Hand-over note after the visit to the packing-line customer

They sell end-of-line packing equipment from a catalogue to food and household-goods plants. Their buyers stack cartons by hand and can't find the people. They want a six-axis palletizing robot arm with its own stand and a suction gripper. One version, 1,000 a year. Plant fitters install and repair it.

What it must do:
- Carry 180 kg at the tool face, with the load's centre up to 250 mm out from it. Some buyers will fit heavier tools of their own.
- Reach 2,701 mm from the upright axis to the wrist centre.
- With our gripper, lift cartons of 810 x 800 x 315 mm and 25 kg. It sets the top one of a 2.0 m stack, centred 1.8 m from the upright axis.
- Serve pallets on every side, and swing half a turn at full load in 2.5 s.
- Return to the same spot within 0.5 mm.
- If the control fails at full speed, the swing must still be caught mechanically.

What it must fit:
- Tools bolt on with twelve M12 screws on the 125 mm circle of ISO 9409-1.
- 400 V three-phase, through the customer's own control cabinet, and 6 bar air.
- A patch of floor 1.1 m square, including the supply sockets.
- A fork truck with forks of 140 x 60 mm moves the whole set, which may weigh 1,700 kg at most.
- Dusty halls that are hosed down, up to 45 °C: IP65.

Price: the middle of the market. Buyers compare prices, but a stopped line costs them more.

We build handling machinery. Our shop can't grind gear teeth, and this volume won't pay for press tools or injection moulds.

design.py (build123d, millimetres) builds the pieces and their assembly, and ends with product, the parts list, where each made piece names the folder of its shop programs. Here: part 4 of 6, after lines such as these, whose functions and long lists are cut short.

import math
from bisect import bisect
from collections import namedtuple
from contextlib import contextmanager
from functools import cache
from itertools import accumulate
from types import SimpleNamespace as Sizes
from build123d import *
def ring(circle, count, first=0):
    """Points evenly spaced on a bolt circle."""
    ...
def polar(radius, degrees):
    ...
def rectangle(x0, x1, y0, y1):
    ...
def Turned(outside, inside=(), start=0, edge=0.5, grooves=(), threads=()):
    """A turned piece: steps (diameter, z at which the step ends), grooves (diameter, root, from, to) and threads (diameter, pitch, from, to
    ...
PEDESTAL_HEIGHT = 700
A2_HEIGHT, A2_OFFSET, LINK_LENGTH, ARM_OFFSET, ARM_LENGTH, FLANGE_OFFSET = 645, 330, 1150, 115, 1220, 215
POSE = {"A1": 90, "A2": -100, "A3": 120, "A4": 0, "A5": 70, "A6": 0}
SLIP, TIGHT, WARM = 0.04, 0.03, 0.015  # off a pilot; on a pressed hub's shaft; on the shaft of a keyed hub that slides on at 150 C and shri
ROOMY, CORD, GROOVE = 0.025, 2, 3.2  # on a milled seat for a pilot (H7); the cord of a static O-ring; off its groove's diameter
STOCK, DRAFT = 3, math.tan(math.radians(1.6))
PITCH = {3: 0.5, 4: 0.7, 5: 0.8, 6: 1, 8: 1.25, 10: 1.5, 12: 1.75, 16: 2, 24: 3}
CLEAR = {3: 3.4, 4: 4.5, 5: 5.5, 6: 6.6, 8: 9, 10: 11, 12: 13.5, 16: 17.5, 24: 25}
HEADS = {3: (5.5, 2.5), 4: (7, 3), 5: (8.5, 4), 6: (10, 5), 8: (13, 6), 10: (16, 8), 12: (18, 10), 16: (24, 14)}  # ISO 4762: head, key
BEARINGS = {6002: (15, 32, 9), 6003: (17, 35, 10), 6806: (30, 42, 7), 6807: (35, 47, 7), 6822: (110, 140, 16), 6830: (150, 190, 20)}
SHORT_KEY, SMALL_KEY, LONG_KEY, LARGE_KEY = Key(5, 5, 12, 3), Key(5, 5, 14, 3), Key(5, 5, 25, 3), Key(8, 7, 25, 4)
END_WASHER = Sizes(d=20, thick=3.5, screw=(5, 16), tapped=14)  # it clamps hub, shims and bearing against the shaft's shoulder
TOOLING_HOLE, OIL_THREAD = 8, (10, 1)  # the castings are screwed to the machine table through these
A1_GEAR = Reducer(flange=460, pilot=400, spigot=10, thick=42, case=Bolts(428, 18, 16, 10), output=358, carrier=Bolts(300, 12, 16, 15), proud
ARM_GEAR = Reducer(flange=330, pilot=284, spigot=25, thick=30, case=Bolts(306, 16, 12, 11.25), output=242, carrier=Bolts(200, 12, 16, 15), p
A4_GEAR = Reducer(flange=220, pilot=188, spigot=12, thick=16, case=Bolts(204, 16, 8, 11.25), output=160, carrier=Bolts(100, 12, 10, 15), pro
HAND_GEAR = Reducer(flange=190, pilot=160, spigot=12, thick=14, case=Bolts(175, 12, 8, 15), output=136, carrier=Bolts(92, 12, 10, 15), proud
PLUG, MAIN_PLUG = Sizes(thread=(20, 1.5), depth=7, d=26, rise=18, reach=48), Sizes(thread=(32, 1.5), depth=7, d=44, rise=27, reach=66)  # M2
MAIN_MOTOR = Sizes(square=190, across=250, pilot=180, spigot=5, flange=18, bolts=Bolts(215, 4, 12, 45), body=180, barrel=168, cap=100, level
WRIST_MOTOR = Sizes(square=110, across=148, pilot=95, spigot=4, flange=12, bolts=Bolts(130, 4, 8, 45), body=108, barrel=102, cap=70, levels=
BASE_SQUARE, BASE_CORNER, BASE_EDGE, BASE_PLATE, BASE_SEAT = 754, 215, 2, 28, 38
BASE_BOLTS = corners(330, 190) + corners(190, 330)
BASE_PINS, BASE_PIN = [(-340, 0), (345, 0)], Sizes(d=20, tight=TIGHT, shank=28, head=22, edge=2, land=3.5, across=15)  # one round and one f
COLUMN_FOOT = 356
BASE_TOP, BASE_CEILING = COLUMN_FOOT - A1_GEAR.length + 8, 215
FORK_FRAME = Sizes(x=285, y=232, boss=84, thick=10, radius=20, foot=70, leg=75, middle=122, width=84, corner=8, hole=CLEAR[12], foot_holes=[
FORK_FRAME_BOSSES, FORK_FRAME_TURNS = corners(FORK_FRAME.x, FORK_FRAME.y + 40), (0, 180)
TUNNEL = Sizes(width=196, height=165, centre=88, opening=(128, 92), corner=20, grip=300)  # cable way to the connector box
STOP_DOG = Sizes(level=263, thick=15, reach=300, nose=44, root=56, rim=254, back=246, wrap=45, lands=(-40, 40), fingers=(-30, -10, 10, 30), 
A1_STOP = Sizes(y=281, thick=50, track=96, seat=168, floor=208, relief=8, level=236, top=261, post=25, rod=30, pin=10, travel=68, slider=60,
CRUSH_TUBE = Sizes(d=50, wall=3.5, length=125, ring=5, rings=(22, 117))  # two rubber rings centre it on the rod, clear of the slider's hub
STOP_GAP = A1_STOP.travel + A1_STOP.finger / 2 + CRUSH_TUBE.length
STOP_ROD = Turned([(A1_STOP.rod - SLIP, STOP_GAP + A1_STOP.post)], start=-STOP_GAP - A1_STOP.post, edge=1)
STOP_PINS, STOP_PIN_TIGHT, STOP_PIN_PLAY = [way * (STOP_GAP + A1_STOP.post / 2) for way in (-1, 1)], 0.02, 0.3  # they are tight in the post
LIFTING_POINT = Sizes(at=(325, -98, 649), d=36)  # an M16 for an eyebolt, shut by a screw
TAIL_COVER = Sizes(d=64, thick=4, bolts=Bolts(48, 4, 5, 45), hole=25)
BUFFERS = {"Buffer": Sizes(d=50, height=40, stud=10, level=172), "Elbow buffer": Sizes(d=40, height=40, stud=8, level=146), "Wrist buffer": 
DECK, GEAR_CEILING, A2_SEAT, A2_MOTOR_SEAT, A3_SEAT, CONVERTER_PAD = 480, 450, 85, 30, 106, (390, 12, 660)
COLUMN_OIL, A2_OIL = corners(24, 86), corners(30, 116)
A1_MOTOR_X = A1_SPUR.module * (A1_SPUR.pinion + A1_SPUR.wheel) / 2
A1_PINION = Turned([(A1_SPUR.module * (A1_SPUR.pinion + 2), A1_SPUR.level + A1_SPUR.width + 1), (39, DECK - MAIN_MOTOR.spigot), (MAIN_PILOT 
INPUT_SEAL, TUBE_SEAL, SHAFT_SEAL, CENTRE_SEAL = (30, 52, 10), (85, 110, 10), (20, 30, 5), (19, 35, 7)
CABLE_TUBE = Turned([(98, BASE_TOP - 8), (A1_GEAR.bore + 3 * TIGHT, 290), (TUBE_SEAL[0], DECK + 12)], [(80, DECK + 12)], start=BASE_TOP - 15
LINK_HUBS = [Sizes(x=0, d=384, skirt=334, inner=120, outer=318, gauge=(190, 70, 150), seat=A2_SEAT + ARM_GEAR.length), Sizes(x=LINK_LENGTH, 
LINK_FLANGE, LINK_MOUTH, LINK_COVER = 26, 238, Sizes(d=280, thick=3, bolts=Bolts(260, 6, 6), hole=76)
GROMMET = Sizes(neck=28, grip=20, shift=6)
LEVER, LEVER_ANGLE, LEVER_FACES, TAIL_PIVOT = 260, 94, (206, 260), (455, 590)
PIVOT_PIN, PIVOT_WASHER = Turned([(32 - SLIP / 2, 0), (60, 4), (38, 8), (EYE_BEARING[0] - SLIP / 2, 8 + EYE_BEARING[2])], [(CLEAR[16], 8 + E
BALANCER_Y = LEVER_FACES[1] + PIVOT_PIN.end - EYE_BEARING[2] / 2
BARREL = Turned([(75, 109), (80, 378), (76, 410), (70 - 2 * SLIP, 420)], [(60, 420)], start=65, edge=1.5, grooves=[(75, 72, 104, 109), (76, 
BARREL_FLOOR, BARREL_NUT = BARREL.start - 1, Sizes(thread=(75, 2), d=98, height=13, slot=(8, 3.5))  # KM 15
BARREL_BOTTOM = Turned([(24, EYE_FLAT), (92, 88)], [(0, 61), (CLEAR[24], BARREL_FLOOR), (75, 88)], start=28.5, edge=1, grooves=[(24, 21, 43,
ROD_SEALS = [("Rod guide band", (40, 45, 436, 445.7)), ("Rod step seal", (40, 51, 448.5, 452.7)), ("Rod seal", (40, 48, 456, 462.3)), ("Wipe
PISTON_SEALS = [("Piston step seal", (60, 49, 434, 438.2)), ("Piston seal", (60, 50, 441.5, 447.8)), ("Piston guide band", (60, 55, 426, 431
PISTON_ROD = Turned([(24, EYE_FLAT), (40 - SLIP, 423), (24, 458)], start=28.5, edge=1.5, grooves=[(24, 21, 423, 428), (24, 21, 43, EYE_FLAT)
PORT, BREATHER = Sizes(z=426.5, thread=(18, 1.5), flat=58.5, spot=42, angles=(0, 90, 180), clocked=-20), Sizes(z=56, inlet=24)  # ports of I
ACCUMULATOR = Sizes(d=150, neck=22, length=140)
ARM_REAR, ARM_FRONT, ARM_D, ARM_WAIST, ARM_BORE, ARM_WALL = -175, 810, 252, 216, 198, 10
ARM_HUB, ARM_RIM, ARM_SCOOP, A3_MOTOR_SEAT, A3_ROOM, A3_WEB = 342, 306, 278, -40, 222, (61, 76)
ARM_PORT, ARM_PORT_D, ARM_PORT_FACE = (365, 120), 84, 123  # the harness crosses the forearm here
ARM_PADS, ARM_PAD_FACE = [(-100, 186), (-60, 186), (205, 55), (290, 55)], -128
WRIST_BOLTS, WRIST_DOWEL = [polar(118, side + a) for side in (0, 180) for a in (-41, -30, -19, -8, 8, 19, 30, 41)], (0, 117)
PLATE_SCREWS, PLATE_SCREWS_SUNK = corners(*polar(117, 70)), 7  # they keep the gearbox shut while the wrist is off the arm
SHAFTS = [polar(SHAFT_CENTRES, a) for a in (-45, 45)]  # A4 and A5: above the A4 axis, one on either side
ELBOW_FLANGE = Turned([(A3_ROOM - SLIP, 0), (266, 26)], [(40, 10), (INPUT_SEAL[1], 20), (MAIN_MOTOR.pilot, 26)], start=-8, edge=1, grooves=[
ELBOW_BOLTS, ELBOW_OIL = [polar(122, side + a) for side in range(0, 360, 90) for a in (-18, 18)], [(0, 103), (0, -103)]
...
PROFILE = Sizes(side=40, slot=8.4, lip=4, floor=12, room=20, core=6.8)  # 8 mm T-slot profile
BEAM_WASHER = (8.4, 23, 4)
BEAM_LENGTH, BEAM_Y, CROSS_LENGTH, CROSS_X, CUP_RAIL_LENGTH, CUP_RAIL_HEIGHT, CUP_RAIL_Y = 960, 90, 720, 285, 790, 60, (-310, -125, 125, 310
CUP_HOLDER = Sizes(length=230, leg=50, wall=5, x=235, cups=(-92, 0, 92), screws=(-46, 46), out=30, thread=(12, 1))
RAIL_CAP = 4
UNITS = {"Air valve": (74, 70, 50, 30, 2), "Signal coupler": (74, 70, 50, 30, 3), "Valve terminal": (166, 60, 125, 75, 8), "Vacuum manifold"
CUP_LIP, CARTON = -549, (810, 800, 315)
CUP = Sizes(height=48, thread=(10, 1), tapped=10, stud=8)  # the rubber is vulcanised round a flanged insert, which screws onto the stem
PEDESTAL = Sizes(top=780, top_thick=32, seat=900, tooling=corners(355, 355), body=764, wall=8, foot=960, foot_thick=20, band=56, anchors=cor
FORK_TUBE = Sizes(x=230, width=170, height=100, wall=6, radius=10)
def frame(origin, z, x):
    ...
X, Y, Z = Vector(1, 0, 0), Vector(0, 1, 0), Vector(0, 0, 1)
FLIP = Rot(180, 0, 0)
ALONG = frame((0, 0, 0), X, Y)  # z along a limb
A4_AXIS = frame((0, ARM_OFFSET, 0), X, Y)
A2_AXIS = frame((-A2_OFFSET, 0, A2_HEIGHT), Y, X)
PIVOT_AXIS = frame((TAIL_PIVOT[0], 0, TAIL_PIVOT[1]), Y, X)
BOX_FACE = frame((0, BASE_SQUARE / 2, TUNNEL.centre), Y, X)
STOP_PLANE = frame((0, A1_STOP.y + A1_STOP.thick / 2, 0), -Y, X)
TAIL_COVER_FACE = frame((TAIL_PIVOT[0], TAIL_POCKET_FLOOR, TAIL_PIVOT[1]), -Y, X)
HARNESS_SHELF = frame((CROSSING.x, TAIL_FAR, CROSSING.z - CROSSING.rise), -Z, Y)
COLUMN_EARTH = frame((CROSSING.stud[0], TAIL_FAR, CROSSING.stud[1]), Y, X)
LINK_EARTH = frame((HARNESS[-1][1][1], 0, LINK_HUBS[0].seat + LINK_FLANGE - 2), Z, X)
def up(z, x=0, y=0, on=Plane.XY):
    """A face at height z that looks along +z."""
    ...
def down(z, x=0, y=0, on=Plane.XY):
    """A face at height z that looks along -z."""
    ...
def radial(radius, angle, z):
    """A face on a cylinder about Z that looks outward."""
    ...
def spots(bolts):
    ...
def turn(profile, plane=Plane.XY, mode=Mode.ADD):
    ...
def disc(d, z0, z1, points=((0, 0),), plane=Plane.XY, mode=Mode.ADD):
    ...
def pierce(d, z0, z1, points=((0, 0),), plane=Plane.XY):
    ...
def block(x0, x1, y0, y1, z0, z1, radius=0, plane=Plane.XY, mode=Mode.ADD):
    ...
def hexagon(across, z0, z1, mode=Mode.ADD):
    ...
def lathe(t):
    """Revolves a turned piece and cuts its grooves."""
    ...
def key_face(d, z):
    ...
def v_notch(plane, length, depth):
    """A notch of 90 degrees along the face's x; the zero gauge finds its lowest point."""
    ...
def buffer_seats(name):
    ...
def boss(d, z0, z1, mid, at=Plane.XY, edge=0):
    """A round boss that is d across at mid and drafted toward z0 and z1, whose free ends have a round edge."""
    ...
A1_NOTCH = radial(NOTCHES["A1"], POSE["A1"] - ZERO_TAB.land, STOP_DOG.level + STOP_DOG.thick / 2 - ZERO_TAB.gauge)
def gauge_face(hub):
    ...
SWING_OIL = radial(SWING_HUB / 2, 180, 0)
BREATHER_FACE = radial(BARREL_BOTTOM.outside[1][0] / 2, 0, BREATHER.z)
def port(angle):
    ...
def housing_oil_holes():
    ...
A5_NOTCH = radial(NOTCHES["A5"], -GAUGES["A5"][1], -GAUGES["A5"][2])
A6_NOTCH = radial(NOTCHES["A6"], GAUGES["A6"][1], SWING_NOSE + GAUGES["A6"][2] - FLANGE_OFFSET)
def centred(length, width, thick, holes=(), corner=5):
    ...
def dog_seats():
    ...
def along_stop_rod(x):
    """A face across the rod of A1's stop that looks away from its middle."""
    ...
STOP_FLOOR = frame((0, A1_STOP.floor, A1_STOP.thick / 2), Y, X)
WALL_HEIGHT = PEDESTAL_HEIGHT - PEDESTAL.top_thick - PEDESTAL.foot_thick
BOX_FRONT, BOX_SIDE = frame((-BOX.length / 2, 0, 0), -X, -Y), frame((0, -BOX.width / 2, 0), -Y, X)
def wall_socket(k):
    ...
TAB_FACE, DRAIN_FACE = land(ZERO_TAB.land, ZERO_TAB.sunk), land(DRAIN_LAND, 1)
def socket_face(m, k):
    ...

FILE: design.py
# ================================================================ bought fittings
def make_packing(name):
    """A guide band, or a seal whose free lip stands 0.6 into what it slides on."""
    d, root, z0, z1 = dict(ROD_SEALS + PISTON_SEALS)[name]
    out, width = math.copysign(1, root - d), z1 - z0 - 0.2
    lip, heel, middle = d - 1.2 * out, d + 0.4 * out, (d + root) / 2
    if "band" in name:
        profile_ = rectangle(d + SLIP * out, root, 0, width)
    elif "step" in name or name == "Wiper":
        profile_ = [(root, 0), (heel, 0), (lip, 0.8 * width if name == "Wiper" else 0.3 * width), (heel, width), (root, width)]
    else:
        profile_ = [(root, 0), (root - 2 * out, 0), (middle, width / 2), (lip + 2 * out, 0), (lip, 0.5), (heel, width), (root, width)]
    with BuildPart() as packing:
        turn(profile_)
        if "band" in name:
            block(0, d, -1, 1, 0, width, mode=Mode.SUBTRACT)
    return packing.part


def stud_fitting(thread, depth, across, profile_):
    """A fitting with a male thread under z = 0, a hexagon and a round body."""
    with BuildPart() as fitting:
        turn([(0, -depth), (thread[0] - 1, -depth), (thread[0], 0.5 - depth), (thread[0], 0), *profile_])
        if across:
            hexagon(across, 0, across / 3)
    return fitting.part


@cache
def make_accumulator():
    a = ACCUMULATOR
    with BuildPart() as vessel:
        add(stud_fitting(PORT.thread, 12, 32, [(30, 0), (30, a.neck + 4), (0, a.neck + 4)]))
        add(boss(a.d, a.neck, a.neck + a.length, a.neck + a.length / 2, edge=56))
    return vessel.part


def make_pressure_gauge():
    return stud_fitting(PORT.thread, 12, 0, [(40, 0), (40, 12), (36, 14), (0, 14)])


@cache
def make_oil_plug():
    with BuildPart() as plug:
        add(stud_fitting(OIL_THREAD, 8, 0, [(14, 0), (14, 3), (0, 3)]))
        hexagon(5, -2, 3, Mode.SUBTRACT)
    return plug.part


@cache
def make_oil_grub():
    with BuildPart() as plug:
        lathe(Turned([(OIL_THREAD[0], 0)], start=-8))
        hexagon(5, -4, 0, Mode.SUBTRACT)
    return plug.part


def make_earth_stud():
    return stud_fitting((8, PITCH[8]), 12, 13, [(8, 22), (0, 22)])


def gauge_reach(name):
    """From a zero gauge's seat to its notch; those of A4 and A6 are alike."""
    seats = {"A1": A1_GEAR.flange / 2 - ZERO_TAB.sunk + ZERO_TAB.thick, "A2": LINK_HUBS[0].gauge[0], "A3": LINK_HUBS[1].gauge[0]} | {axis: at[0] for axis, at in GAUGES.items()}
    axis = "A4" if name == "Wrist" else name
    return seats[axis] - NOTCHES[axis]


def make_zero_gauge(name):
    """Its sprung, pointed pin rests clear of the V notch; the mastering tool pushes it in and finds the lowest point."""
    reach = gauge_reach(name)
    with BuildPart() as gauge:
        add(stud_fitting(GAUGE_THREAD, 10, 13, [(11, 0), (11, 10), (0, 10)]))
        turn([(0, 1 - reach), (0.4, 1 - reach), (3, 3.3 - reach), (3, 0), (0, 0)])
    return gauge.part

@cache
def make_notch_pin(d, length):
    """It is bonded into its reamed hole, while a setting jig holds the notch along the axis."""
    with BuildPart() as pin:
        lathe(Turned([(d - SLIP, 0)], start=-length, edge=0.3))
        v_notch(Plane.XY, 2 * d, 2)
    return pin.part


def make_breather():
    return stud_fitting(OIL_THREAD, 8, 13, [(11, 0), (11, 6), (8, 10), (0, 10)])


@cache
def make_lock_nut(thread, across, height):
    with BuildPart() as nut:
        hexagon(across, 0, height)
        pierce(thread[0], 0, height)
    return nut.part


def make_barrel_nut():
    n = BARREL_NUT
    with BuildPart() as nut:
        lathe(Turned([(n.d, n.height)], [(n.thread[0], n.height)], edge=1))
        with BuildSketch():
            with PolarLocations(n.d / 2, 4):
                Rectangle(2 * n.slot[1], n.slot[0])
        extrude(amount=n.height, mode=Mode.SUBTRACT)
    return nut.part


def make_cable_gland():
    with BuildPart() as gland:
        add(stud_fitting(BOX.gland, 11, 30, [(28, 0), (28, 13), (24, 16), (0, 16)]))
        pierce(6, -11, 16, BOX.leads)
    return gland.part


def make_port_bush(leads, side):
    """A split rubber bush that shuts the forearm's port and grips each lead."""
    d = ARM_PORT_D
    with BuildPart() as bush:
        turn([(0, -27), (d - 2, -27), (d + 4, -25), (d + 2, -24), (d + 2, 0), (d + 8, 0), (d + 6, 3), (0, 3)])
        for size, (x, y) in (HARNESS[k] for k in leads):
            pierce(size, -27, 3, [(x, -side * y)])
    return bush.part


def make_base_cable_grip():
    """A split rubber block that is squeezed into the base's cable way, so that A1's twist doesn't reach the sockets."""
    x, y = (size / 2 + 1.5 for size in TUNNEL.opening)
    with BuildPart() as grip:
        block(-x, x, -y, y, -30, 0, TUNNEL.corner)
        for size, (u, v) in RISING:
            pierce(size, -30, 0, [(u, -v)])
    return grip.part


def make_harness_clamp():
    with BuildPart() as clamp:
        block(-HARNESS_BRACKET.width / 2, HARNESS_BRACKET.width / 2, -12, 12, 0, CROSSING.rise + 25, 4)
        for size, (x, y) in HARNESS:
            pierce(size, -12, 12, [(x, CROSSING.rise - y)], Plane.XZ)
        pierce(6, 0, 17, [(y, 0) for _, y in HARNESS_BRACKET.foot_holes])
    return clamp.part


def make_buffer(name):
    b = BUFFERS[name]
    return stud_fitting((b.stud, PITCH[b.stud]), 13, 0, [(b.d, 0), (b.d, 3), (b.d - 4, b.height - 2), (b.d - 8, b.height), (0, b.height)])


@cache
def make_panel_socket():
    return stud_fitting(PLUG.thread, 12, 26, [(23, 0), (23, 22), (17, 22), (17, 12), (0, 12)])


@cache
def make_motor_socket():
    half = PANEL.latches / 2
    with BuildPart() as socket:
        for way in (-1, 1):
            block(*sorted((way * 28, way * 60)), 2 - half, half - 2, 13, 25, 4)
            block(*sorted((way * 20, way * 56)), -21, 21, 13, 25, 2, mode=Mode.SUBTRACT)
            disc(8, -half, half, [(way * 38, 19)], Plane.XZ)
        block(-70, 70, -21.5, 21.5, 0, 6, 4)
        block(-53, 53, -17, 17, -14, 28, 4)
        block(-49, 49, -13, 13, 14, 28, 2, mode=Mode.SUBTRACT)
        pierce(CLEAR[4], 0, 6, PANEL.screws)
    return socket.part


def make_grommet(leads, side, shift=0):
    """A split rubber boot that shuts the link arm's cover and grips each lead, so that the harness twists outside the arm only."""
    hole, wall, g = LINK_COVER.hole, LINK_COVER.thick, GROMMET
    with BuildPart() as grommet:
        turn([(hole - 4, -wall - 2), (hole + 2, -wall - 2), (hole + 4, -wall), (hole, -wall), (hole, 0), (hole + 20, 0), (hole + 10, g.neck + g.grip), (0, g.neck + g.grip), (0, g.neck), (hole - 4, g.neck)])
        for size, (u, v) in leads:
            pierce(size, g.neck, g.neck + g.grip, [(shift + side * v, u)])
    return grommet.part


@cache
def make_rail_cap():
    with BuildPart() as cap:
        add(centred(PROFILE.side, CUP_RAIL_HEIGHT, RAIL_CAP, corner=3))
        lathe(Turned([(PROFILE.core + SLIP, 0)], start=-10, edge=0.3))
    return cap.part


@cache
def make_board_spacer():
    with BuildPart() as spacer:
        hexagon(5.5, 0, BOARD.spacer)
        disc(3, -6, 0)
        pierce(3, 3, BOARD.spacer)
    return spacer.part


def conduit(path):
    with BuildPart() as hose:
        with BuildSketch(frame(path[0] @ 0, X, Y)) as wall:
            Circle(HOSE.d / 2)
            Circle(HOSE.bore / 2, mode=Mode.SUBTRACT)
        sweep(wall.sketch, Wire(path))
    return hose.part


def make_hose():
    h = HOSE
    near, far = Vector(h.turn, *h.near), Vector(h.turn, *h.far)
    return conduit([Edge.make_line((h.start, *h.near), near), Edge.make_three_point_arc(near, (near + far) / 2 - X * (far - near).length / 2, far), Edge.make_line(far, (h.end, *h.far))])


def hose_rings():
    """The wear rings' places in the forearm's frame; z runs along the hose."""
    line = [Vector(p) for p in (HOSE_AIMS[0], *HOSE_RINGS, HOSE_AIMS[1])]
    ways = [(b - p).normalized() + (p - a).normalized() for a, p, b in zip(line, line[1:], line[2:])]
    return [frame(p, way, Y.cross(way)) for p, way in zip(HOSE_RINGS, ways)]


def make_wrist_hose():
    """The length that wears and is changed: straight in the coupler and in each ring, and bent between them."""
    path = [Edge.make_line((HOSE.end, *HOSE.far), (HOSE.end + HOSE_COLLAR.half, *HOSE.far))]
    for at in hose_rings():
        straight = Edge.make_line(at.offset(-WEAR_RING.half).origin, at.offset(WEAR_RING.half).origin)
        path += [Edge.make_spline([path[-1] @ 1, straight @ 0], [path[-1] % 1, at.z_dir]), straight]
    return conduit(path)


@cache
def make_clamp(bore, height):
    """A hinged clamp that stands on z = 0 and grips along x."""
    with BuildPart() as clamp:
        axis = frame((0, 0, height), X, Y)
        disc(bore + 20, -28, 28, plane=axis)
        block(-27, 27, -28, 28, 0, height, 4)
        block(-16, 16, -12, 12, height, height + bore * 0.75, 4)
        pierce(bore, -28, 28, plane=axis)
        pierce(8, 0, 11, CLAMP_SCREWS)
    return clamp.part


def pinch_face(c):
    return frame((*c.seat, 0), Y, X)


def slit_collar(c):
    """A ring on the hose, which a screw across its slit draws shut."""
    size, length = c.screw
    with BuildPart() as collar:
        add(boss(c.d, -c.half, c.half, 0, edge=c.edge))
        pierce(HOSE.d, -c.half, c.half)
        block(0, c.d, -1, 1, -c.half, c.half, mode=Mode.SUBTRACT)
        for d, floor in ((size, -length - 3), (CLEAR[size], -c.seat[1]), (HEADS[size][0] + 1, 0)):
            pierce(d, floor, c.d / 2, plane=pinch_face(c))
    return collar.part


def valve_unit(length, width, height, screw, slices):
    """A pneumatic unit on a foot with two screw holes, with a row of valves or couplings on top."""
    body_ = screw - 7
    with BuildPart() as unit:
        add(centred(length, width, 6, [(CLEAR[5], [(-screw, 0), (screw, 0)])], 3))
        block(-body_, body_, 1 - width / 2, width / 2 - 1, 6, 0.6 * height, 2)
        with BuildSketch(up(0.6 * height)):
            with GridLocations(2 * body_ / slices, 0, slices, 1):
                RectangleRounded(2 * body_ / slices - 3, width - 6, 1.5)
        extrude(amount=0.4 * height)
    return unit.part


@cache
def make_ejector():
    return stud_fitting(TOWER.stud, 20, 0, [(46, 0), (46, 100), (36, 112), (20, 112), (20, 150), (0, 150)])


@cache
def make_vacuum_switch():
    with BuildPart() as switch:
        lathe(Turned([(30, 180), (18, 205)], start=150, edge=2))
    return switch.part


@cache
def make_vacuum_filter():
    return stud_fitting(TOWER.stud, 20, 0, [(78, 0), (78, 110), (64, 116), (64, 150), (20, 156), (20, 165), (0, 165)])


@cache
def make_slot_nut(size):
    with BuildPart() as nut:
        block(-10, 10, -6.5, 6.5, -PROFILE.lip - 5, -PROFILE.lip)
        block(-10, 10, -4, 4, -PROFILE.lip, -3)
        pierce(size, -10, 0)
    return nut.part


CUP_DROP = TOWER.bottom - 2 * PROFILE.side - CUP_RAIL_HEIGHT - CUP_LIP
CUP_SEAT = CUP.height - CUP_DROP
CUP_BOND = [(16, 42), (16, 34), (26, 34), (26, 32), (6, 32)]  # where the rubber meets its insert


@cache
def make_cup_stem():
    with BuildPart() as stem:
        lathe(Turned([(CUP.thread[0], CUP_SEAT), (CUP_HOLDER.thread[0], 26), (14, 42)], start=CUP_SEAT - CUP.stud, edge=0.3))
        hexagon(17, 0, 6)
        pierce(5, -CUP_DROP, 42)
    return stem.part


@cache
def make_suction_cup():
    with BuildPart() as cup:
        turn([(50, 0), (54, 0), (34, 10), (48, 17), (32, 24), (44, 30), (30, 37), (22, 38), (22, 42), *CUP_BOND, (6, 30), (36, 29), (26, 24), (41, 17), (28, 10)])
    return cup.part


@cache
def make_cup_insert():
    neck = CUP_BOND[0][1]
    with BuildPart() as insert:
        turn([*CUP_BOND, (6, neck)])
        hexagon(17, neck, CUP.height)
        pierce(CUP.thread[0], CUP.height - CUP.tapped, CUP.height)
    return insert.part


def make_carton():
    length, width, height = CARTON
    with BuildPart() as carton:
        block(-length / 2, length / 2, -width / 2, width / 2, -height, 0)
    return carton.part


# ================================================================ where the links stand
BASE = Pos(0, 0, PEDESTAL_HEIGHT)
LINK = BASE * A2_AXIS.location * Rot(0, 0, 180 - POSE["A2"])
ARM = LINK * Pos(LINK_LENGTH, 0, 0) * Rot(0, 0, -POSE["A3"])
ROLL = ARM * A4_AXIS.location
FORK = ARM * Pos(ARM_LENGTH, ARM_OFFSET, 0)
SWING = FORK * Rot(0, 0, -POSE["A5"])
TOOL = SWING * up(FLANGE_OFFSET, on=ALONG).location
GRIPPER = Pos(TOOL.position)
LEVER_PIN, TAIL_PIN = LINK * Pos(*polar(LEVER, LEVER_ANGLE), 0), BASE * PIVOT_AXIS.location
CONVERTER, CONNECTORS = BASE * Pos(*CONVERTER_PAD), BASE * BOX_FACE.location * Rot(0, 0, 180)
MEDIA = ARM * down(ARM_PAD_FACE, 0, MEDIA_PLATE.middle).location
TOOL_CLAMP = GRIPPER * Pos(*TOWER.bracket, TOWER.top) * frame((0, 0, BRACKET.leg_holes[-1][1]), -X, Z).location
CLAMP_HEIGHT = 45


def Drive(name, gear, at, case, carrier, angle, sense, motor, motor_at, motor_on, plugs):
    """at: the reducer's place; case and carrier: the bodies that carry them; angle: the carrier's, as drawn; sense: its turn for one degree of the axis."""
    return Sizes(**locals())


DRIVES = {
    "A1": Drive("A1 reducer", A1_GEAR, BASE * down(COLUMN_FOOT).location, "column", "base", 0, -1, MAIN_MOTOR, BASE * down(DECK, A1_MOTOR_X).location * Rot(0, 0, 90), "column", -90),
    "A2": Drive("Arm reducer", ARM_GEAR, BASE * up(A2_SEAT, on=A2_AXIS).location, "column", "link arm", 180 - POSE["A2"], -1, MAIN_MOTOR, BASE * up(A2_MOTOR_SEAT, on=A2_AXIS).location, "column", -90),
    "A3": Drive("Arm reducer", ARM_GEAR, ARM * Pos(0, 0, A3_SEAT), "forearm", "link arm", POSE["A3"], 1, MAIN_MOTOR, ARM * Pos(0, 0, A3_MOTOR_FACE), "forearm", 90),
    "A4": Drive("A4 reducer", A4_GEAR, FORK * down(FORK_REAR, on=ALONG).location, "fork", "forearm", 0, -1, WRIST_MOTOR, ROLL * Pos(*SHAFTS[0], ARM_REAR) * Rot(0, 0, 180), "forearm", 0),
    "A5": Drive("Hand reducer", HAND_GEAR, FORK * down(A5_SEAT).location, "fork", "swing", POSE["A5"], 1, WRIST_MOTOR, ROLL * Pos(*SHAFTS[1], ARM_REAR), "forearm", 0),
    "A6": Drive("Hand reducer", HAND_GEAR, SWING * up(SWING_NOSE, on=ALONG).location, "swing", "flange", 0, -1, WRIST_MOTOR, ROLL * Pos(0, 0, WRIST_PLATE.start) * Rot(0, 0, 135), "forearm", 180),
}

# ================================================================ putting it together: each copy gets its place, its body, its joins and its step
AT, VOLUME, BODIES, JOINS, SCREWS, PLUGS, BENCHES = {}, {}, {"base": []}, [], {}, {}, [[]]
SUNK_SCREWS = ("End screw", "Retainer screw", "Cartridge screw")


def direction(at, local=Z):
    return Plane(at).from_local_coords(local) - at.position


def lift(z):
    return Pos(0, 0, z)


def place(name, body_, *places):
    """Adds copies of a piece to a body, and gives their names."""
    first = len(AT.setdefault(name, []))
    AT[name] += places
    copies = [f"{name}-{first + k + 1}" for k in range(len(places))]
    BODIES.setdefault(body_, []).extend(copies)
    return copies


def step(copies, way=None, travel=120, **words):
    BENCHES[-1].append({"put": copies, **({"from": way, "travel": travel} if way is not None and BENCHES[-1] else {}), **words})


def fit(name, body_, at, way=Z, travel=120, **joins):
    """Puts one copy in from its own direction way, and joins it: press=, weld=, glue=, clamp= or snap= the other copies."""
    (copy,) = place(name, body_, at)
    step([copy], direction(at, way), travel)
    JOINS.extend([copy, other, kind] for kind, others in joins.items() for other in ([others] if isinstance(others, str) else others))
    return copy


def screws(name, body_, size, length, at, *rows):
    SCREWS[name] = (size, length)
    for points in rows:
        step(place(name, body_, *(at * Pos(x, y) for x, y in points)), direction(at), length + 5)


@contextmanager
def bench(name, way, travel):
    """What is fitted inside is built aside, and then goes in as one."""
    BENCHES.append([])
    yield
    steps = BENCHES.pop()
    BENCHES[-1].append({"group": name, "steps": steps})
    step(["@" + name], way, travel)


def fit_bearing(number, at, way, housing, fixed, turning, shaft=None):
    """Presses a ball bearing into its housing, onto its shaft or both, and gives its inner ring."""
    outer, inner = place(f"Bearing {number} outer ring", fixed, at) + place(f"Bearing {number} inner ring", turning, at)
    step([outer, inner], direction(at, way), 130)
    JOINS.extend([ring_, seat_, "press"] for ring_, seat_ in ((outer, housing), (inner, shaft)) if seat_)
    return inner


def fit_key(body_, at, d, z, key):
    return fit({SHORT_KEY: "Short key", SMALL_KEY: "Small key", LONG_KEY: "Long key"}[key], body_, at * key_face(d, z).location, travel=8)


def fit_end_screw(body_, at):
    """at: the face of the hub that it clamps."""
    fit("End washer", body_, at, travel=10)
    screws("End screw", body_, *END_WASHER.screw, at * lift(END_WASHER.thick), [(0, 0)])


def fit_retainer(name, body_, at):
    r = RETAINERS[name]
    fit(name, body_, at)
    screws("Retainer screw", body_, r.bolts.size, 10, at * lift(r.thick), spots(r.bolts))


def fit_o_ring(name, body_, at, groove, way=Z):
    fit(name, body_, at * lift(sum(groove[2:]) / 2), way, 250)


def fit_buffers(name, body_, at):
    for seat_ in buffer_seats(name):
        fit(name, body_, at * seat_.location, travel=16)


def meshed(angle, teeth, toward, others):
    """The angle of a gear with others teeth that lies in the direction toward from its mate."""
    line = math.degrees(math.atan2(toward[1], toward[0]))
    return line + 180 + (180 - (angle - line) * teeth) / others


def fit_through(name, nut, body_, at, wall):
    """A fitting that is screwed through a thin wall and locked behind it."""
    fit(name, body_, at, travel=30)
    fit(nut, body_, at * lift(-wall) * FLIP, travel=12)


def input_place(axis):
    d = DRIVES[axis]
    return d.at * Rot(0, 0, d.gear.ratio * d.angle)


def fit_reducer(axis, way, travel, turning):
    """The whole unit in one step; gives its carrier and its input gear."""
    d = DRIVES[axis]
    r, carrier = d.gear, d.at * Rot(0, 0, d.angle)
    swung = -r.pins * d.angle
    parts = place(f"{d.name} carrier", d.carrier, carrier) + place(f"{axis} input gear", turning, input_place(axis)) + place(f"{d.name} case", d.case, d.at)
    parts += place(f"{d.name} bearing", d.case, d.at * lift(r.hold), d.at * lift(r.shaft)) + place(f"{d.name} seal", d.case, d.at * lift(r.rim) * FLIP)
    parts += place(f"{d.name} O-ring", d.case, d.at * lift(3.5 - r.spigot))
    if r in (A4_GEAR, HAND_GEAR):
        parts += place(f"{d.name} face seal", d.carrier, carrier * lift(r.length - GROOVE / 4))
    d.cranks = [carrier * Pos(x, y) * Rot(0, 0, swung) for x, y in ring(r.crank_circle, 3)]
    d.crank_copies = [place(f"{d.name} crank", f"{axis} crank {k + 1}", at)[0] for k, at in enumerate(d.cranks)]
    d.disc_copies = [place(f"{d.name} disc", f"{axis} disc {k + 1}", carrier * Pos(*polar(r.throw, swung + 180 * k), r.discs + 0.5 + k * (r.disc_width + 1)) * Rot(0, 0, 180 * k))[0] for k in (0, 1)]
    step(parts + d.crank_copies + d.disc_copies, direction(d.at, way), travel)
    d.carrier_copy, d.input_copy, d.case_copy, d.turning = *parts[:3], turning
    return parts[:2]


def motor_parts(axis, turning, rotor_at):
    d = DRIVES[axis]
    m, kind = d.motor, "Main motor" if d.motor is MAIN_MOTOR else "Wrist motor"
    d.by = place(f"{kind} stator", d.motor_on, d.motor_at) + place(f"{kind} rotor", turning, rotor_at)
    fixed = [copy for part in ("housing", "brake", "resolver") for copy in place(f"{kind} {part}", d.motor_on, d.motor_at)]
    return d.by + fixed + place(f"{kind} bearing", d.motor_on, d.motor_at * lift(-m.bearing[1]), d.motor_at * lift(m.levels[0])) + place(f"{kind} O-ring", d.motor_on, d.motor_at * lift(1.8))


def fasten_motor(axis, name, length):
    d = DRIVES[axis]
    screws(name, d.motor_on, d.motor.bolts.size, length, d.motor_at * lift(-d.motor.flange) * FLIP, spots(d.motor.bolts))
    PLUGS[axis] = [d.motor_at * socket_face(d.motor, k).location * Rot(0, 0, d.plugs) for k in (0, 1)]
    for plug, at in zip(("Main power plug" if d.motor is MAIN_MOTOR else "Power plug", "Feedback plug"), PLUGS[axis]):
        fit(plug, d.motor_on, at, travel=PLUG.depth + 2)


def build_pedestal():
    p, middle = PEDESTAL, PEDESTAL.foot_thick + WALL_HEIGHT / 2
    wall = lambda k, z, out: Rot(0, 0, 90 * k) * Plane.XZ.location * Pos(0, z, out)
    foot = fit("Pedestal foot", "base", Pos())  # all seams are MAG fillet welds
    fronts = [fit("Pedestal front", "base", wall(k, middle, p.body / 2 - p.wall), Y, weld=foot) for k in (0, 2)]
    sides = [fit("Pedestal side", "base", wall(k, middle, p.body / 2 - p.wall), Z, weld=[foot, *fronts]) for k in (1, 3)]
    under = PEDESTAL_HEIGHT - p.top_thick
    for x in (-FORK_TUBE.x, FORK_TUBE.x):
        fit("Fork tube", "base", Plane.XZ.location * Pos(x, under - FORK_TUBE.height / 2), Y, weld=fronts)
    for k, behind in enumerate((fronts[0], sides[0], fronts[1], sides[1])):
        fit("Pedestal band", "base", wall(k, under - FORK_TUBE.height - p.band / 2, p.body / 2), weld=behind)
    top = fit("Pedestal top", "base", lift(under), weld=fronts + sides)
    fit("Locating pin", "base", BASE * Pos(*BASE_PINS[0]), press=top)
    fit("Flatted pin", "base", BASE * Pos(*BASE_PINS[1]) * Rot(0, 0, 90), press=top)  # its lands stand square to the line of the two pins


def build_first_axis():
    a1, r = DRIVES["A1"].at, A1_GEAR
    with bench("base and column", Z, 100):
        column = fit("Column", "column", BASE)
        with bench("A1 reducer", -Z, 200):
            carrier, sleeve = fit_reducer("A1", Z, 200, "A1 centre gear")
            fit("A1 wheel", "A1 centre gear", BASE, press=sleeve)
            # This bearing goes on at 80 C and floats in the column. The reducer's own bearing locates the centre gear, and is drawn as a plain journal
            fit_bearing(6822, BASE * lift(GEAR_CEILING), Z, None, "column", "A1 centre gear", sleeve)
        screws("A1 case screw", "column", 16, 65, a1 * lift(r.thick), spots(r.case))
        with bench("cable tube", -Z, 300):
            fit("Cable tube", "base", BASE, press=carrier)
            fit_o_ring("Cable tube O-ring", "base", BASE, CABLE_TUBE.grooves[0])
        fit("Tube seal", "column", BASE * lift(DECK) * FLIP, -Z, 400, press=column)
        fit("Base", "base", BASE, -Z)
        screws("Carrier screw", "base", 16, 50, BASE * down(BASE_CEILING).location, spots(r.carrier))
    for x, y in BASE_BOLTS:
        fit("Foot washer", "base", BASE * Pos(x, y, BASE_SEAT), travel=80)
        fit("Foot bolt", "base", BASE * Pos(x, y, BASE_SEAT + 4), travel=110)
    pinion = BASE * Pos(A1_MOTOR_X, 0)
    with bench("A1 motor", Z, 450):
        fit("A1 pinion", "A1 rotor", pinion)
        step(motor_parts("A1", "A1 rotor", pinion * down(DECK).location), Z)
        screws("Pinion screw", "A1 rotor", MAIN_MOTOR.draw_screw, 120, pinion * down(A1_PINION.start).location, [(0, 0)])
    fasten_motor("A1", "Main motor screw", 30)
    step(place("Oil grub", "column", *(BASE * Pos(x, y, DECK + STOCK) for x, y in COLUMN_OIL)), Z, 20)
    fit("Oil plug", "column", a1 * DRAIN_FACE.location, travel=20)
    fit("Long notch pin", "base", BASE * A1_NOTCH.location, travel=30, glue="Base-1")
    tab = a1 * TAB_FACE.location
    fit("Dowel", "column", tab * Pos(*ZERO_TAB.dowels[0], -DIAMOND_PIN.shank), travel=20, press=DRIVES["A1"].case_copy)
    fit("Diamond pin", "column", tab * Pos(*ZERO_TAB.dowels[1]), travel=20, press=DRIVES["A1"].case_copy)  # its lands stand square to the line of the two pins
    fit("Zero tab", "column", tab, travel=20)
    screws("Zero tab screw", "column", 6, 20, tab * lift(ZERO_TAB.thick), ZERO_TAB.screws)
    fit("A1 zero gauge", "column", tab * Pos(ZERO_TAB.gauge, 0, ZERO_TAB.thick), travel=40)


def build_first_stop():
    s, t, dog, at = A1_STOP, CRUSH_TUBE, BASE * lift(STOP_DOG.level) * Rot(0, 0, 180), BASE * STOP_PLANE.location
    step(place("Stop dog", "column", dog), path=[-Z * 25, -X * 150])
    for seat_ in dog_seats():
        screws("Stop dog screw", "column", 8, 30, dog * seat_.location, [(0, 0)])
    bridge = fit("Stop bridge", "base", at, -Z, 60)
    screws("Stop bridge screw", "base", 16, 45, at * STOP_FLOOR.offset(-s.sunk).location, [(x, 0) for x in s.screws])
    rings = []
    for side, way in (("left", -1), ("right", 1)):
        with bench(f"{side} crush tube", Y, 60):
            end = at * along_stop_rod(way * (STOP_GAP - t.length)).location
            tube = fit("Crush tube", "base", end)
            rings += [fit("Centring ring", "base", end * lift(z), out, 15, press=tube) for z, out in zip(t.rings, (-Z, Z))]
    fit("Stop slider", "A1 stop", at, Y, 60)
    fit("Stop rod", "base", at * along_stop_rod(0).location, travel=2 * STOP_ROD.end + 20, press=rings)
    for x in STOP_PINS:
        fit("Stop rod pin", "base", at * Pos(x, s.level), travel=s.thick + 5, press=bridge)


def build_lifting_gear():
    f = FORK_FRAME
    for angle in FORK_FRAME_TURNS:
        at = BASE * Rot(0, 0, angle) * frame((-f.x, f.y, BASE_SEAT), Z, Y).location
        fit("Fork frame", "base", at, Y)
        screws("Fork frame screw", "base", 12, 30, at * lift(f.thick), f.screws)
    screws("Blanking screw", "column", 16, 20, BASE * Pos(*LIFTING_POINT.at), [(0, 0)])


def build_second_axis():
    d = DRIVES["A2"]
    fit("Input seal", "column", d.at * lift(-ARM_GEAR.spigot - 6 - INPUT_SEAL[2]), press="Column-1")
    fit_reducer("A2", Z, 150, "A2 rotor")
    screws("Arm case screw", "column", 12, 50, d.at * lift(ARM_GEAR.thick), spots(ARM_GEAR.case))
    rotor = input_place("A2") * lift(A2_MOTOR_SEAT - A2_SEAT)
    step(place("Oil grub", "column", *(d.motor_at * Pos(x, y, -STOCK) * FLIP for x, y in A2_OIL)), -Y, 20)
    step(motor_parts("A2", "A2 rotor", rotor), -Y, 330)
    fasten_motor("A2", "Main motor screw", 30)
    fit_buffers("Buffer", "column", BASE)
    fit("Link arm", "link arm", LINK)
    screws("Carrier screw", "link arm", 16, 50, LINK * lift(LINK_HUBS[0].seat + LINK_FLANGE), spots(ARM_GEAR.carrier))

def build_balancer():
    front, rear = ((pin * lift(BALANCER_Y)).position for pin in (LEVER_PIN, TAIL_PIN))
    barrel, rod = (frame(a, b - a, Y.cross(b - a)).location for a, b in ((front, rear), (rear, front)))
    ported = barrel * Rot(0, 0, PORT.clocked)
    pins = (("link arm", LEVER_PIN * lift(LEVER_FACES[1])), ("column", TAIL_PIN * lift(LEVER_FACES[1])))
    for body_, pin in pins:
        fit("Pivot pin", body_, pin)
    with bench("balancer", Y, 150):
        head = fit("Barrel head", "barrel", ported)
        for name, groove in ROD_SEALS:
            fit(name, "barrel", barrel * lift(groove[2] + 0.1), snap=head)
        with bench("piston and rod", direction(rod), 450):
            fit("Piston rod", "rod", rod)
            fit_o_ring("Piston O-ring", "rod", rod, PISTON_ROD.grooves[0])
            piston = fit("Piston", "rod", rod)
            for name, groove in PISTON_SEALS:
                fit(name, "rod", rod * lift(groove[2] + 0.1), snap=piston)
        with bench("barrel", -direction(barrel), 400):
            fit("Barrel", "barrel", barrel)
            fit_o_ring("Barrel O-ring", "barrel", barrel, BARREL.grooves[2])
        fit("Barrel nut", "barrel", barrel * lift(BARREL_BOTTOM.end), -Z)
        fit("Barrel bottom", "barrel", barrel, -Z)
        fit("Breather", "barrel", barrel * BREATHER_FACE.location, travel=20)
        for (held, _), body_, end in zip(pins, ("barrel", "rod"), (barrel, rod)):
            with bench(f"eye of the {body_}", -direction(end), 40):
                eye = end * frame((0, 0, 0), Y, Z).location
                ring_ = fit("Rod end", body_, eye)
                step(races := place("Eye bearing outer ring", body_, eye) + place("Eye bearing inner ring", held, eye), Y, 50)
                JOINS.append([races[0], ring_, "press"])
        for name, angle in zip(("Accumulator", "Accumulator", "Pressure gauge"), PORT.angles):
            fit(name, "barrel", ported * port(angle).location, travel=30)
    for body_, pin in pins:
        fit("Pivot washer", body_, pin * lift(PIVOT_PIN.end))
        screws("Pivot screw", body_, 16, 100, pin * lift(PIVOT_PIN.end + PIVOT_WASHER[2]), [(0, 0)])
    return front, rear


def build_third_axis():
    d, flange = DRIVES["A3"], ARM * down(A3_MOTOR_SEAT).location
    with bench("forearm", -Y, 120):
        fit("Forearm", "forearm", ARM)
        fit_buffers("Elbow buffer", "forearm", ARM)
        fit_reducer("A3", Z, 280, "A3 rotor")
        screws("Elbow case screw", "forearm", 12, 55, d.at * lift(ARM_GEAR.thick), spots(ARM_GEAR.case))
        with bench("elbow flange", direction(flange), 120):
            cover = fit("Elbow flange", "forearm", flange)
            fit_o_ring("Elbow O-ring", "forearm", flange, ELBOW_FLANGE.grooves[0], -Z)
        fit("Input seal", "forearm", flange * lift(ELBOW_FLANGE.inside[1][1]) * FLIP, -Z, press=cover)
        screws("Elbow flange screw", "forearm", 8, 40, flange * lift(ELBOW_FLANGE.end), ELBOW_BOLTS)
        step(place("Oil plug", "forearm", *(flange * Pos(x, y, ELBOW_FLANGE.end) for x, y in ELBOW_OIL)), -Y, 20)
    screws("Carrier screw", "link arm", 16, 50, LINK * Pos(LINK_LENGTH, 0, LINK_HUBS[1].seat + LINK_FLANGE), spots(ARM_GEAR.carrier))
    rotor = input_place("A3") * lift(A3_MOTOR_FACE - A3_SEAT)
    step(motor_parts("A3", "A3 rotor", rotor), -Y)
    fasten_motor("A3", "Main motor screw", 30)
    fit("Earth stud", "link arm", LINK * LINK_EARTH.location)
    for axis, hub in zip(("A2", "A3"), LINK_HUBS):
        fit(f"{axis} zero gauge", "link arm", LINK * gauge_face(hub).location, travel=50)
        cover = fit("Link cover", "link arm", LINK * Pos(hub.x, 0, hub.outer))
        top = LINK * Pos(hub.x, 0, hub.outer + LINK_COVER.thick)
        screws("Link cover screw", "link arm", 6, 12, top, spots(LINK_COVER.bolts))
        fit("Harness grommet" if axis == "A2" else "Elbow grommet", "link arm", top, snap=cover)


def build_cross_shaft(holder, fixed, shaft, gear, turning, at, clocked, **join):
    """A mitre gear on a keyed shaft, in two bearings and a seal; at: the holder's place. Gives the gear, the shaft, and the shaft's place."""
    housing, turned = fit(holder, fixed, at, **join), at * Rot(0, 0, clocked)
    fit_o_ring(f"{holder} O-ring", fixed, at, (CARTRIDGE if holder == "Cartridge" else TRUNNION).grooves[0], -Z)
    inner = fit_bearing(6003, turned * lift(CROSS_BEARINGS[0]), -Z, housing, fixed, turning)
    copy = fit(shaft, turning, turned, travel=150, press=inner)
    fit("Shaft seal", fixed, at * lift(CARTRIDGE_BORE[1][1] + SHAFT_SEAL[2]) * FLIP, -Z, press=housing)
    fit_bearing(6003, turned * lift(CROSS_BEARINGS[1]), Z, housing, fixed, turning, copy)
    fit("Shim ring", turning, at * lift(CHEEK), Z, 40)
    m = LARGE_MITRE if "Large" in gear else SMALL_MITRE
    if m is SMALL_MITRE:
        fit("Spacer sleeve", turning, at * lift(m.back + SHIMS["Mitre shim"][2]), -Z, 40)
    fit("Mitre shim" if m is SMALL_MITRE else "Shim ring", turning, at * lift(m.back), -Z, 30)
    for key in KEYS[shaft]:
        fit_key(turning, turned, *key)
    mitre = fit(gear, turning, turned, -Z, press=copy)
    fit_end_screw(turning, at * down(m.front).location)
    return mitre, copy, turned


def build_spur_stages(w, tube, tube_at, a4_input, centre):
    """The wheels go onto the hollow shafts; the plate brings the long shafts with their pinions, and the idler, into mesh."""
    s, ahead, depth = WRIST_SPUR, direction(ROLL), BEARINGS[6003][2]
    fit("A4 wheel", "A4 input", ROLL * lift(s.levels["A4"]), -Z, press=a4_input)
    fit_key("A5 tube", tube_at, *KEYS["A5 tube"][1])
    fit("A5 wheel", "A5 wheel", tube_at * lift(s.levels["A5"]), -Z)
    fit_bearing(6806, ROLL * lift(A5_TUBE.start), -Z, None, "forearm", "A5 tube", tube)  # it floats in the plate
    idler = meshed(90, s.wheels["A5"], IDLER, s.idler)
    angles = meshed(0, s.wheels["A4"], SHAFTS[0], s.pinion), meshed(idler, s.idler, tuple(Vector(SHAFTS[1]) - IDLER), s.pinion)
    w.pinions = []
    with bench("wrist plate", -ahead, 130):
        plate_ = fit("Wrist plate", "forearm", ROLL)
        fit_o_ring("Wrist O-ring", "forearm", ROLL, WRIST_PLATE.grooves[0])
        fit("Dowel", "forearm", ROLL * Pos(*WRIST_DOWEL, GEAR_HOUSING.start - 10), press=plate_)
        fit("Centre seal", "forearm", ROLL * lift(WRIST_PLATE.inside[2][1]), press=plate_)
        stud = ROLL * Pos(*IDLER)
        with bench("idler", ahead, 40):
            fit("Idler stud", "forearm", stud, press=plate_)
            with bench("idler gear", -ahead, 50):
                gear = fit("Idler gear", "A5 idler", stud * lift(s.levels["A5"]) * Rot(0, 0, idler))
                fit("Needle bush", "A5 idler", stud * lift(s.levels["A5"] + 1.5), press=gear)
            fit("Thrust washer", "forearm", stud * lift(WRIST_PLATE.end), -Z, 30)
        for axis, (x, y), angle, pinion in zip(("A4", "A5"), SHAFTS, angles, (lift(PINION_LENGTH) * FLIP, Pos())):
            at, turning = ROLL * Pos(x, y) * Rot(0, 0, angle), f"{axis} rotor"
            fit("Shaft seal", "forearm", at * lift(WRIST_PLATE.end - depth - 8), press=plate_)
            inner = fit_bearing(6003, at * lift(WRIST_PLATE.end - depth), Z, plate_, "forearm", turning)
            with bench(f"{axis} long shaft", -ahead, 110):
                pipe = fit("Shaft tube", turning, at)
                stub = fit("Front stub", turning, at, weld=pipe)  # TIG, all round; the shaft is then ground true and balanced
                fit("Rear stub", turning, at, -Z, weld=pipe)
            JOINS.append([inner, stub, "press"])
            fit("Shim ring", turning, at * lift(WRIST_PLATE.end))
            fit_key(turning, at, *KEYS["front stub"][0])
            w.pinions.append(fit("Wrist pinion", turning, at * lift(s.levels["A5"]) * pinion, direction(pinion), press=stub))
            fit("Pinion circlip", turning, at * lift(PINION_END), travel=30, snap=stub)
            fit_bearing(6002, at * lift(HOUSING_FLOOR), Z, None, "forearm", turning, stub)
    screws("Wrist plate screw", "forearm", 6, 25, ROLL * down(ARM_FRONT + PLATE_SCREWS_SUNK).location, PLATE_SCREWS)
    behind = ROLL * down(CENTRE_BEARING[0]).location
    fit_bearing(6003, ROLL * lift(CENTRE_BEARING[0]), -Z, plate_, "forearm", "A6 rotor", centre)
    fit("Shaft circlip", "A6 rotor", behind, travel=50, snap=centre)
    fit("Bore circlip", "forearm", behind, travel=50, snap=plate_)


def build_belt(side, driver, driven):
    """driver, driven: body, the shaft if the pulley is tight on it, and the shaft's place. The belt goes on slack, and the roller is then turned into it. Gives the pulleys."""
    on_plate = side * lift(CHEEK + ROLLER_PLATE.thick)
    fit("Roller plate", "fork", side * lift(CHEEK))
    screws("Roller plate screw", "fork", 6, 30, on_plate, FORK_TOOLING)
    first = fit("Drive pulley", driver[0], driver[2] * lift(BELT.level), press=driver[1])
    fit("Cheek belt", "fork", side * lift(BELT.level))
    second = fit("Driven pulley", driven[0], driven[2] * lift(BELT.level), press=driven[1])
    for body_, _, at in (driver, driven):
        fit_end_screw(body_, at * lift(PULLEY_HUB.end))
    fit("Belt roller", "fork", on_plate * Pos(*ROLLER.at))
    screws("Roller screw", "fork", 8, 25, on_plate * lift(ROLLER.seat), [ROLLER_SCREW])
    fit("Belt cover", "fork", side * lift(CHEEK))
    screws("Belt cover screw", "fork", 5, 14, side * lift(CHEEK + COVER.flange), COVER.screws + COVER.rear_screws)
    return [first, second]


def build_wrist():
    """The hand reducers are packed with grease, the other gears run in oil, and the two belts dry. Gives the pairs of gears and of pulleys."""
    w, ahead, nose = Sizes(), direction(ROLL), SWING * ALONG.location
    a4, a5, a6 = (DRIVES[a].at for a in ("A4", "A5", "A6"))
    large, small = 180 / LARGE_MITRE.teeth, 180 / SMALL_MITRE.teeth
    tube_at, shaft_at = ROLL * Rot(0, 0, 90), ROLL * Rot(0, 0, -90)
    with bench("wrist", ahead, 1100):
        fork = fit("Fork", "fork", FORK)
        step(place("Oil grub", "fork", *(FORK * ALONG.location * Pos(x, y, FORK_REAR + 42) for x, y in FORK_OIL)), ahead, 30)
        fit_buffers("Wrist buffer", "fork", FORK)
        with bench("swing housing", -Z, 250):
            swing = fit("Swing housing", "swing", SWING)
            fit("Shaft seal", "swing", nose * lift(60), press=swing)
            nose_bearing = fit_bearing(6003, nose * lift(NOSE_BEARING[0]), Z, swing, "swing", "A6 input")
            fit_retainer("Bearing retainer", "swing", nose * lift(NOSE_BEARING[1]))
            step(place("Oil grub", "swing", *(SWING * down(NOSE_OIL_LEVEL, x, y).location for x, y in NOSE_OIL)), direction(SWING, -Z), 15)
        _, a5_input = fit_reducer("A5", -Z, 120, "A5 input")
        cap = fit("A5 cap", "fork", FORK)
        screws("A5 case screw", "fork", 8, 45, FORK * lift(A5_CAP.outside[0][1]), spots(HAND_GEAR.case))
        fit("Shaft seal", "fork", FORK * lift(A5_CAP.inside[0][1] + SHAFT_SEAL[2]) * FLIP, -Z, press=cap)
        fit_bearing(6003, FORK * lift(CAP_BEARING[0]), Z, cap, "fork", "A5 input", a5_input)
        pulley_at = input_place("A5") * lift(A5_SEAT) * FLIP
        fit_key("A5 input", pulley_at, *KEYS["A5 cross shaft"][1])
        fit_retainer("Bearing retainer", "fork", FORK * lift(CAP_BEARING[1]))
        screws("Wrist carrier screw", "swing", 10, 25, SWING * down(SWING_FACE - 13).location, spots(HAND_GEAR.carrier))
        _, shaft = fit_reducer("A6", Z, 160, "A6 input")
        JOINS.append([nose_bearing, shaft, "press"])
        fit("Nose ring", "swing", a6)
        screws("A6 case screw", "swing", 8, 80, a6 * lift(NOSE_RING.end), spots(HAND_GEAR.case))
        level = NOSE_BEARING[0]
        for name in ("Seal sleeve", "Spacer sleeve", "Mitre shim"):
            off, level = level - SMALL_MITRE.front + 2, level - (SLEEVES | SHIMS)[name][2]
            step(place(name, "A6 input", nose * lift(level)), path=[Z * off, -Y * 160])
        fit_key("A6 input", nose, *KEYS["A6 cross shaft"][0])
        (w.nose_mitre,) = place("Small mitre gear", "A6 input", nose)
        step([w.nose_mitre], path=[Z * 20, -Y * 160])
        JOINS.append([w.nose_mitre, shaft, "press"])
        fit_end_screw("A6 input", nose * down(SMALL_MITRE.front).location)  # its key reaches through the oil hole behind it
        fit("Oil grub", "swing", SWING * SWING_OIL.location, travel=15)
        with bench("tool flange", direction(TOOL), 120):
            flange = fit("Tool flange", "flange", TOOL)
            fit("Notch pin", "flange", TOOL * A6_NOTCH.location, travel=10, glue=flange)
        screws("Tool flange screw", "flange", 10, 20, TOOL * lift(-11), spots(HAND_GEAR.carrier))
        fit("Tool dowel", "flange", TOOL * Pos(*TOOL_DOWELS[0], -10), press=flange)
        fit("Wrist zero gauge", "swing", a6 * radial(*GAUGES["A6"]).location, travel=20)
        inner = fit_bearing(6830, FORK * down(-SUPPORT_BEARING_AT).location, Z, fork, "fork", "swing")
        with bench("trunnion", -Y, 130):
            w.idler_mitre, idler, idler_end = build_cross_shaft("Trunnion", "swing", "A6 cross shaft", "Small mitre gear", "A6 idler", SWING * FLIP, small - 90, press=inner)
            fit("Notch pin", "swing", SWING * FLIP * A5_NOTCH.location, travel=10, glue="Trunnion-1")
        screws("Trunnion screw", "swing", 6, 50, SWING * FLIP * lift(TRUNNION.outside[3][1]), spots(TRUNNION_BOLTS))
        fit("A5 zero gauge", "fork", FORK * radial(*GAUGES["A5"]).location, travel=35)
        with bench("tube and centre shaft", -ahead, 120):
            holder = fit("Bearing disc", "fork", ROLL, press=fork)
            inner = fit_bearing(6807, ROLL * lift(BEARING_DISC.inside[0][1]), Z, holder, "fork", "A5 tube")
            tube = fit("A5 tube", "A5 tube", tube_at, -Z, press=inner)
            fit("Needle bush", "A5 tube", ROLL * lift(A5_TUBE.inside[0][1]), press=tube)
            fit("Tube shim", "A5 tube", ROLL * lift(BEARING_DISC.end), travel=30)
            fit_key("A5 tube", tube_at, *KEYS["A5 tube"][0])
            fit_retainer("Disc retainer", "fork", ROLL * lift(BEARING_DISC.end))
            w.tube_mitre = fit("Tube mitre gear", "A5 tube", tube_at * lift(APEX) * FLIP, -Z, press=tube)
            fit("Tube circlip", "A5 tube", tube_at * lift(APEX - TUBE_MITRE.front), travel=10, snap=tube)
            centre = fit("A6 shaft", "A6 rotor", shaft_at, -Z, 280)
            fit("Centre shim", "A6 rotor", ROLL * lift(A6_SHAFT.outside[-2][1]), travel=30)
            fit_key("A6 rotor", shaft_at, *KEYS["A6 shaft"][0])
            w.centre_mitre = fit("Small mitre gear", "A6 rotor", shaft_at * lift(APEX) * FLIP, -Z, press=centre)
            fit_end_screw("A6 rotor", ROLL * lift(APEX - SMALL_MITRE.front))
        with bench("A5 cartridge", Y, 130):
            w.a5_mitre, *a5_end = build_cross_shaft("Cartridge", "fork", "A5 cross shaft", "Large mitre gear", "A5 cross shaft", FORK * Pos(MITRE_X, 0), 180 + large)
        with bench("A6 cartridge", -Y, 130):
            w.a6_mitre, *a6_end = build_cross_shaft("Cartridge", "fork", "A6 cross shaft", "Small mitre gear", "A6 cross shaft", FORK * Pos(MITRE_X, 0) * FLIP, 180 + small)
        for at in AT["Cartridge"]:
            screws("Cartridge screw", "fork", CARTRIDGE_BOLTS.size, 20, at * lift(CHEEK), spots(CARTRIDGE_BOLTS))
        w.pulleys = [
            build_belt(FORK, ("A5 cross shaft", *a5_end), ("A5 input", (), pulley_at)),
            build_belt(FORK * FLIP, ("A6 cross shaft", *a6_end), ("A6 idler", idler, idler_end)),
        ]
        _, a4_input = fit_reducer("A4", Z, 240, "A4 input")
        screws("A4 case screw", "fork", 8, 30, a4 * lift(A4_GEAR.thick), spots(A4_GEAR.case))
        fit("Gear housing", "forearm", ROLL, -Z, 160)
        screws("A4 carrier screw", "forearm", 10, 30, ROLL * down(HOUSING_FLOOR).location, spots(A4_GEAR.carrier))
        for at in housing_oil_holes():
            fit("Oil grub", "forearm", ROLL * at.location, travel=15)
        fit("Wrist zero gauge", "forearm", ROLL * radial(*GAUGES["A4"]).location, travel=20)
        build_spur_stages(w, tube, tube_at, a4_input, centre)
        step(motor_parts("A6", "A6 rotor", shaft_at * lift(WRIST_PLATE.start)), -ahead, 60)
        fasten_motor("A6", "Wrist motor screw", 25)
    screws("Wrist screw", "forearm", 8, 120, ROLL * lift(HOUSING_FACE), WRIST_BOLTS[:8], WRIST_BOLTS[8:])
    for axis, at in zip(("A4", "A5"), AT["Rear stub"]):
        step(motor_parts(axis, f"{axis} rotor", at * lift(ARM_REAR)), -ahead)
        fasten_motor(axis, "Wrist motor screw", 25)
    r = SLIDE_RING
    for way in (1, -1):
        fit("Slide ring half", "fork", FORK * frame((r.x - r.thick / 2, 0, 0), X, Z * way).location, Y, 150)
    for side in (FORK, FORK * FLIP):
        fit("Sleeve half", "fork", side, travel=200)
        screws("Sleeve screw", "fork", 5, 12, side * lift(CHEEK + COVER.pad + SLEEVE_WALL), SLEEVE_SCREWS)
        screws("Slide ring screw", "fork", 4, 12, side * Pos(r.x, 0, r.flat + SLEEVE_WALL), ring(2 * r.screw, 2, 90))
    return w


def build_boxes():
    lid = lift(BOX.height + BOX.lid)
    fit("Base cable grip", "base", BASE * BOX_FACE.offset(TUNNEL.grip - BASE_SQUARE / 2).location, travel=140, press="Base-1")
    with bench("connector box", direction(CONNECTORS), 120):
        fit("Connector box", "base", CONNECTORS)
        for k, (name, *_) in enumerate(WALL_SOCKETS):
            fit_through(name, "Socket nut", "base", CONNECTORS * wall_socket(k).location, BOX.wall)
    with bench("connector panel", direction(CONNECTORS), 120):
        fit("Connector panel", "base", CONNECTORS * lift(BOX.height))
        for y in PANEL.rows:
            fit("Motor socket", "base", CONNECTORS * lid * Pos(0, y))
            screws("Socket screw", "base", 4, 10, CONNECTORS * lid * Pos(0, y, 6), PANEL.screws)
    screws("Box screw", "base", 5, 100, CONNECTORS * lid, BOX.screws)
    b, shelf = HARNESS_BRACKET, BASE * HARNESS_SHELF.location
    with bench("harness bracket", Z, 300):
        fit("Harness bracket", "column", shelf)
        fit("Harness clamp", "column", BASE * Pos(HARNESS_SHELF.origin + Y * b.foot_holes[0][0]))
        screws("Harness clamp screw", "column", 6, 20, shelf * lift(b.thick), b.foot_holes)
    screws("Tab screw", "column", 6, 16, shelf * Plane.YZ.offset(b.thick).location, b.leg_holes)
    fit("Earth stud", "column", BASE * COLUMN_EARTH.location, travel=20)
    fit("Earth stud", "base", BASE * Pos(*EARTH_STUD, TUNNEL.height), travel=20)
    fit("Tail cover", "column", BASE * TAIL_COVER_FACE.location)
    screws("Tail cover screw", "column", 5, 12, BASE * TAIL_COVER_FACE.offset(TAIL_COVER.thick).location, spots(TAIL_COVER.bolts))
    step(place("Board spacer", "column", *(CONVERTER * Pos(x, y) for x, y in BOARD.holes)), Z, 20)
    fit("Converter board", "column", CONVERTER * lift(BOARD.spacer))
    screws("Board screw", "column", 3, 6, CONVERTER * lift(BOARD.spacer + BOARD.thick), BOARD.holes)
    with bench("converter box", Z, 200):
        fit("Converter box", "column", CONVERTER)
        for x, y in BOX.entries:
            fit_through("Cable gland", "Gland nut", "column", CONVERTER * BOX_FRONT.location * Pos(x, y), BOX.wall)
        fit("Blanking pin", "column", AT["Cable gland"][1] * Pos(*BOX.leads[1], 0), travel=20, press="Cable gland-2")
        for x, y in BOX.sockets:
            fit_through("Panel socket", "Socket nut", "column", CONVERTER * BOX_SIDE.location * Pos(x, y), BOX.wall)
    fit("Converter lid", "column", CONVERTER * lift(BOX.height))
    screws("Box screw", "column", 5, 100, CONVERTER * lid, BOX.screws)


def fit_unit(name, body_, at, length):
    fit(name, body_, at, travel=40)
    screw = UNITS[name][3]
    screws(f"Unit screw {length}", body_, 5, length, at * lift(6), [(-screw, 0), (screw, 0)])


def bolt_beams(top, points):
    """The washers bridge the slot, so that the screws bear on solid metal."""
    step(place("Beam washer", "flange", *(top * Pos(*p) for p in points)), Z, 20)
    screws("Beam screw", "flange", 8, 55, top * lift(BEAM_WASHER[2]), points)
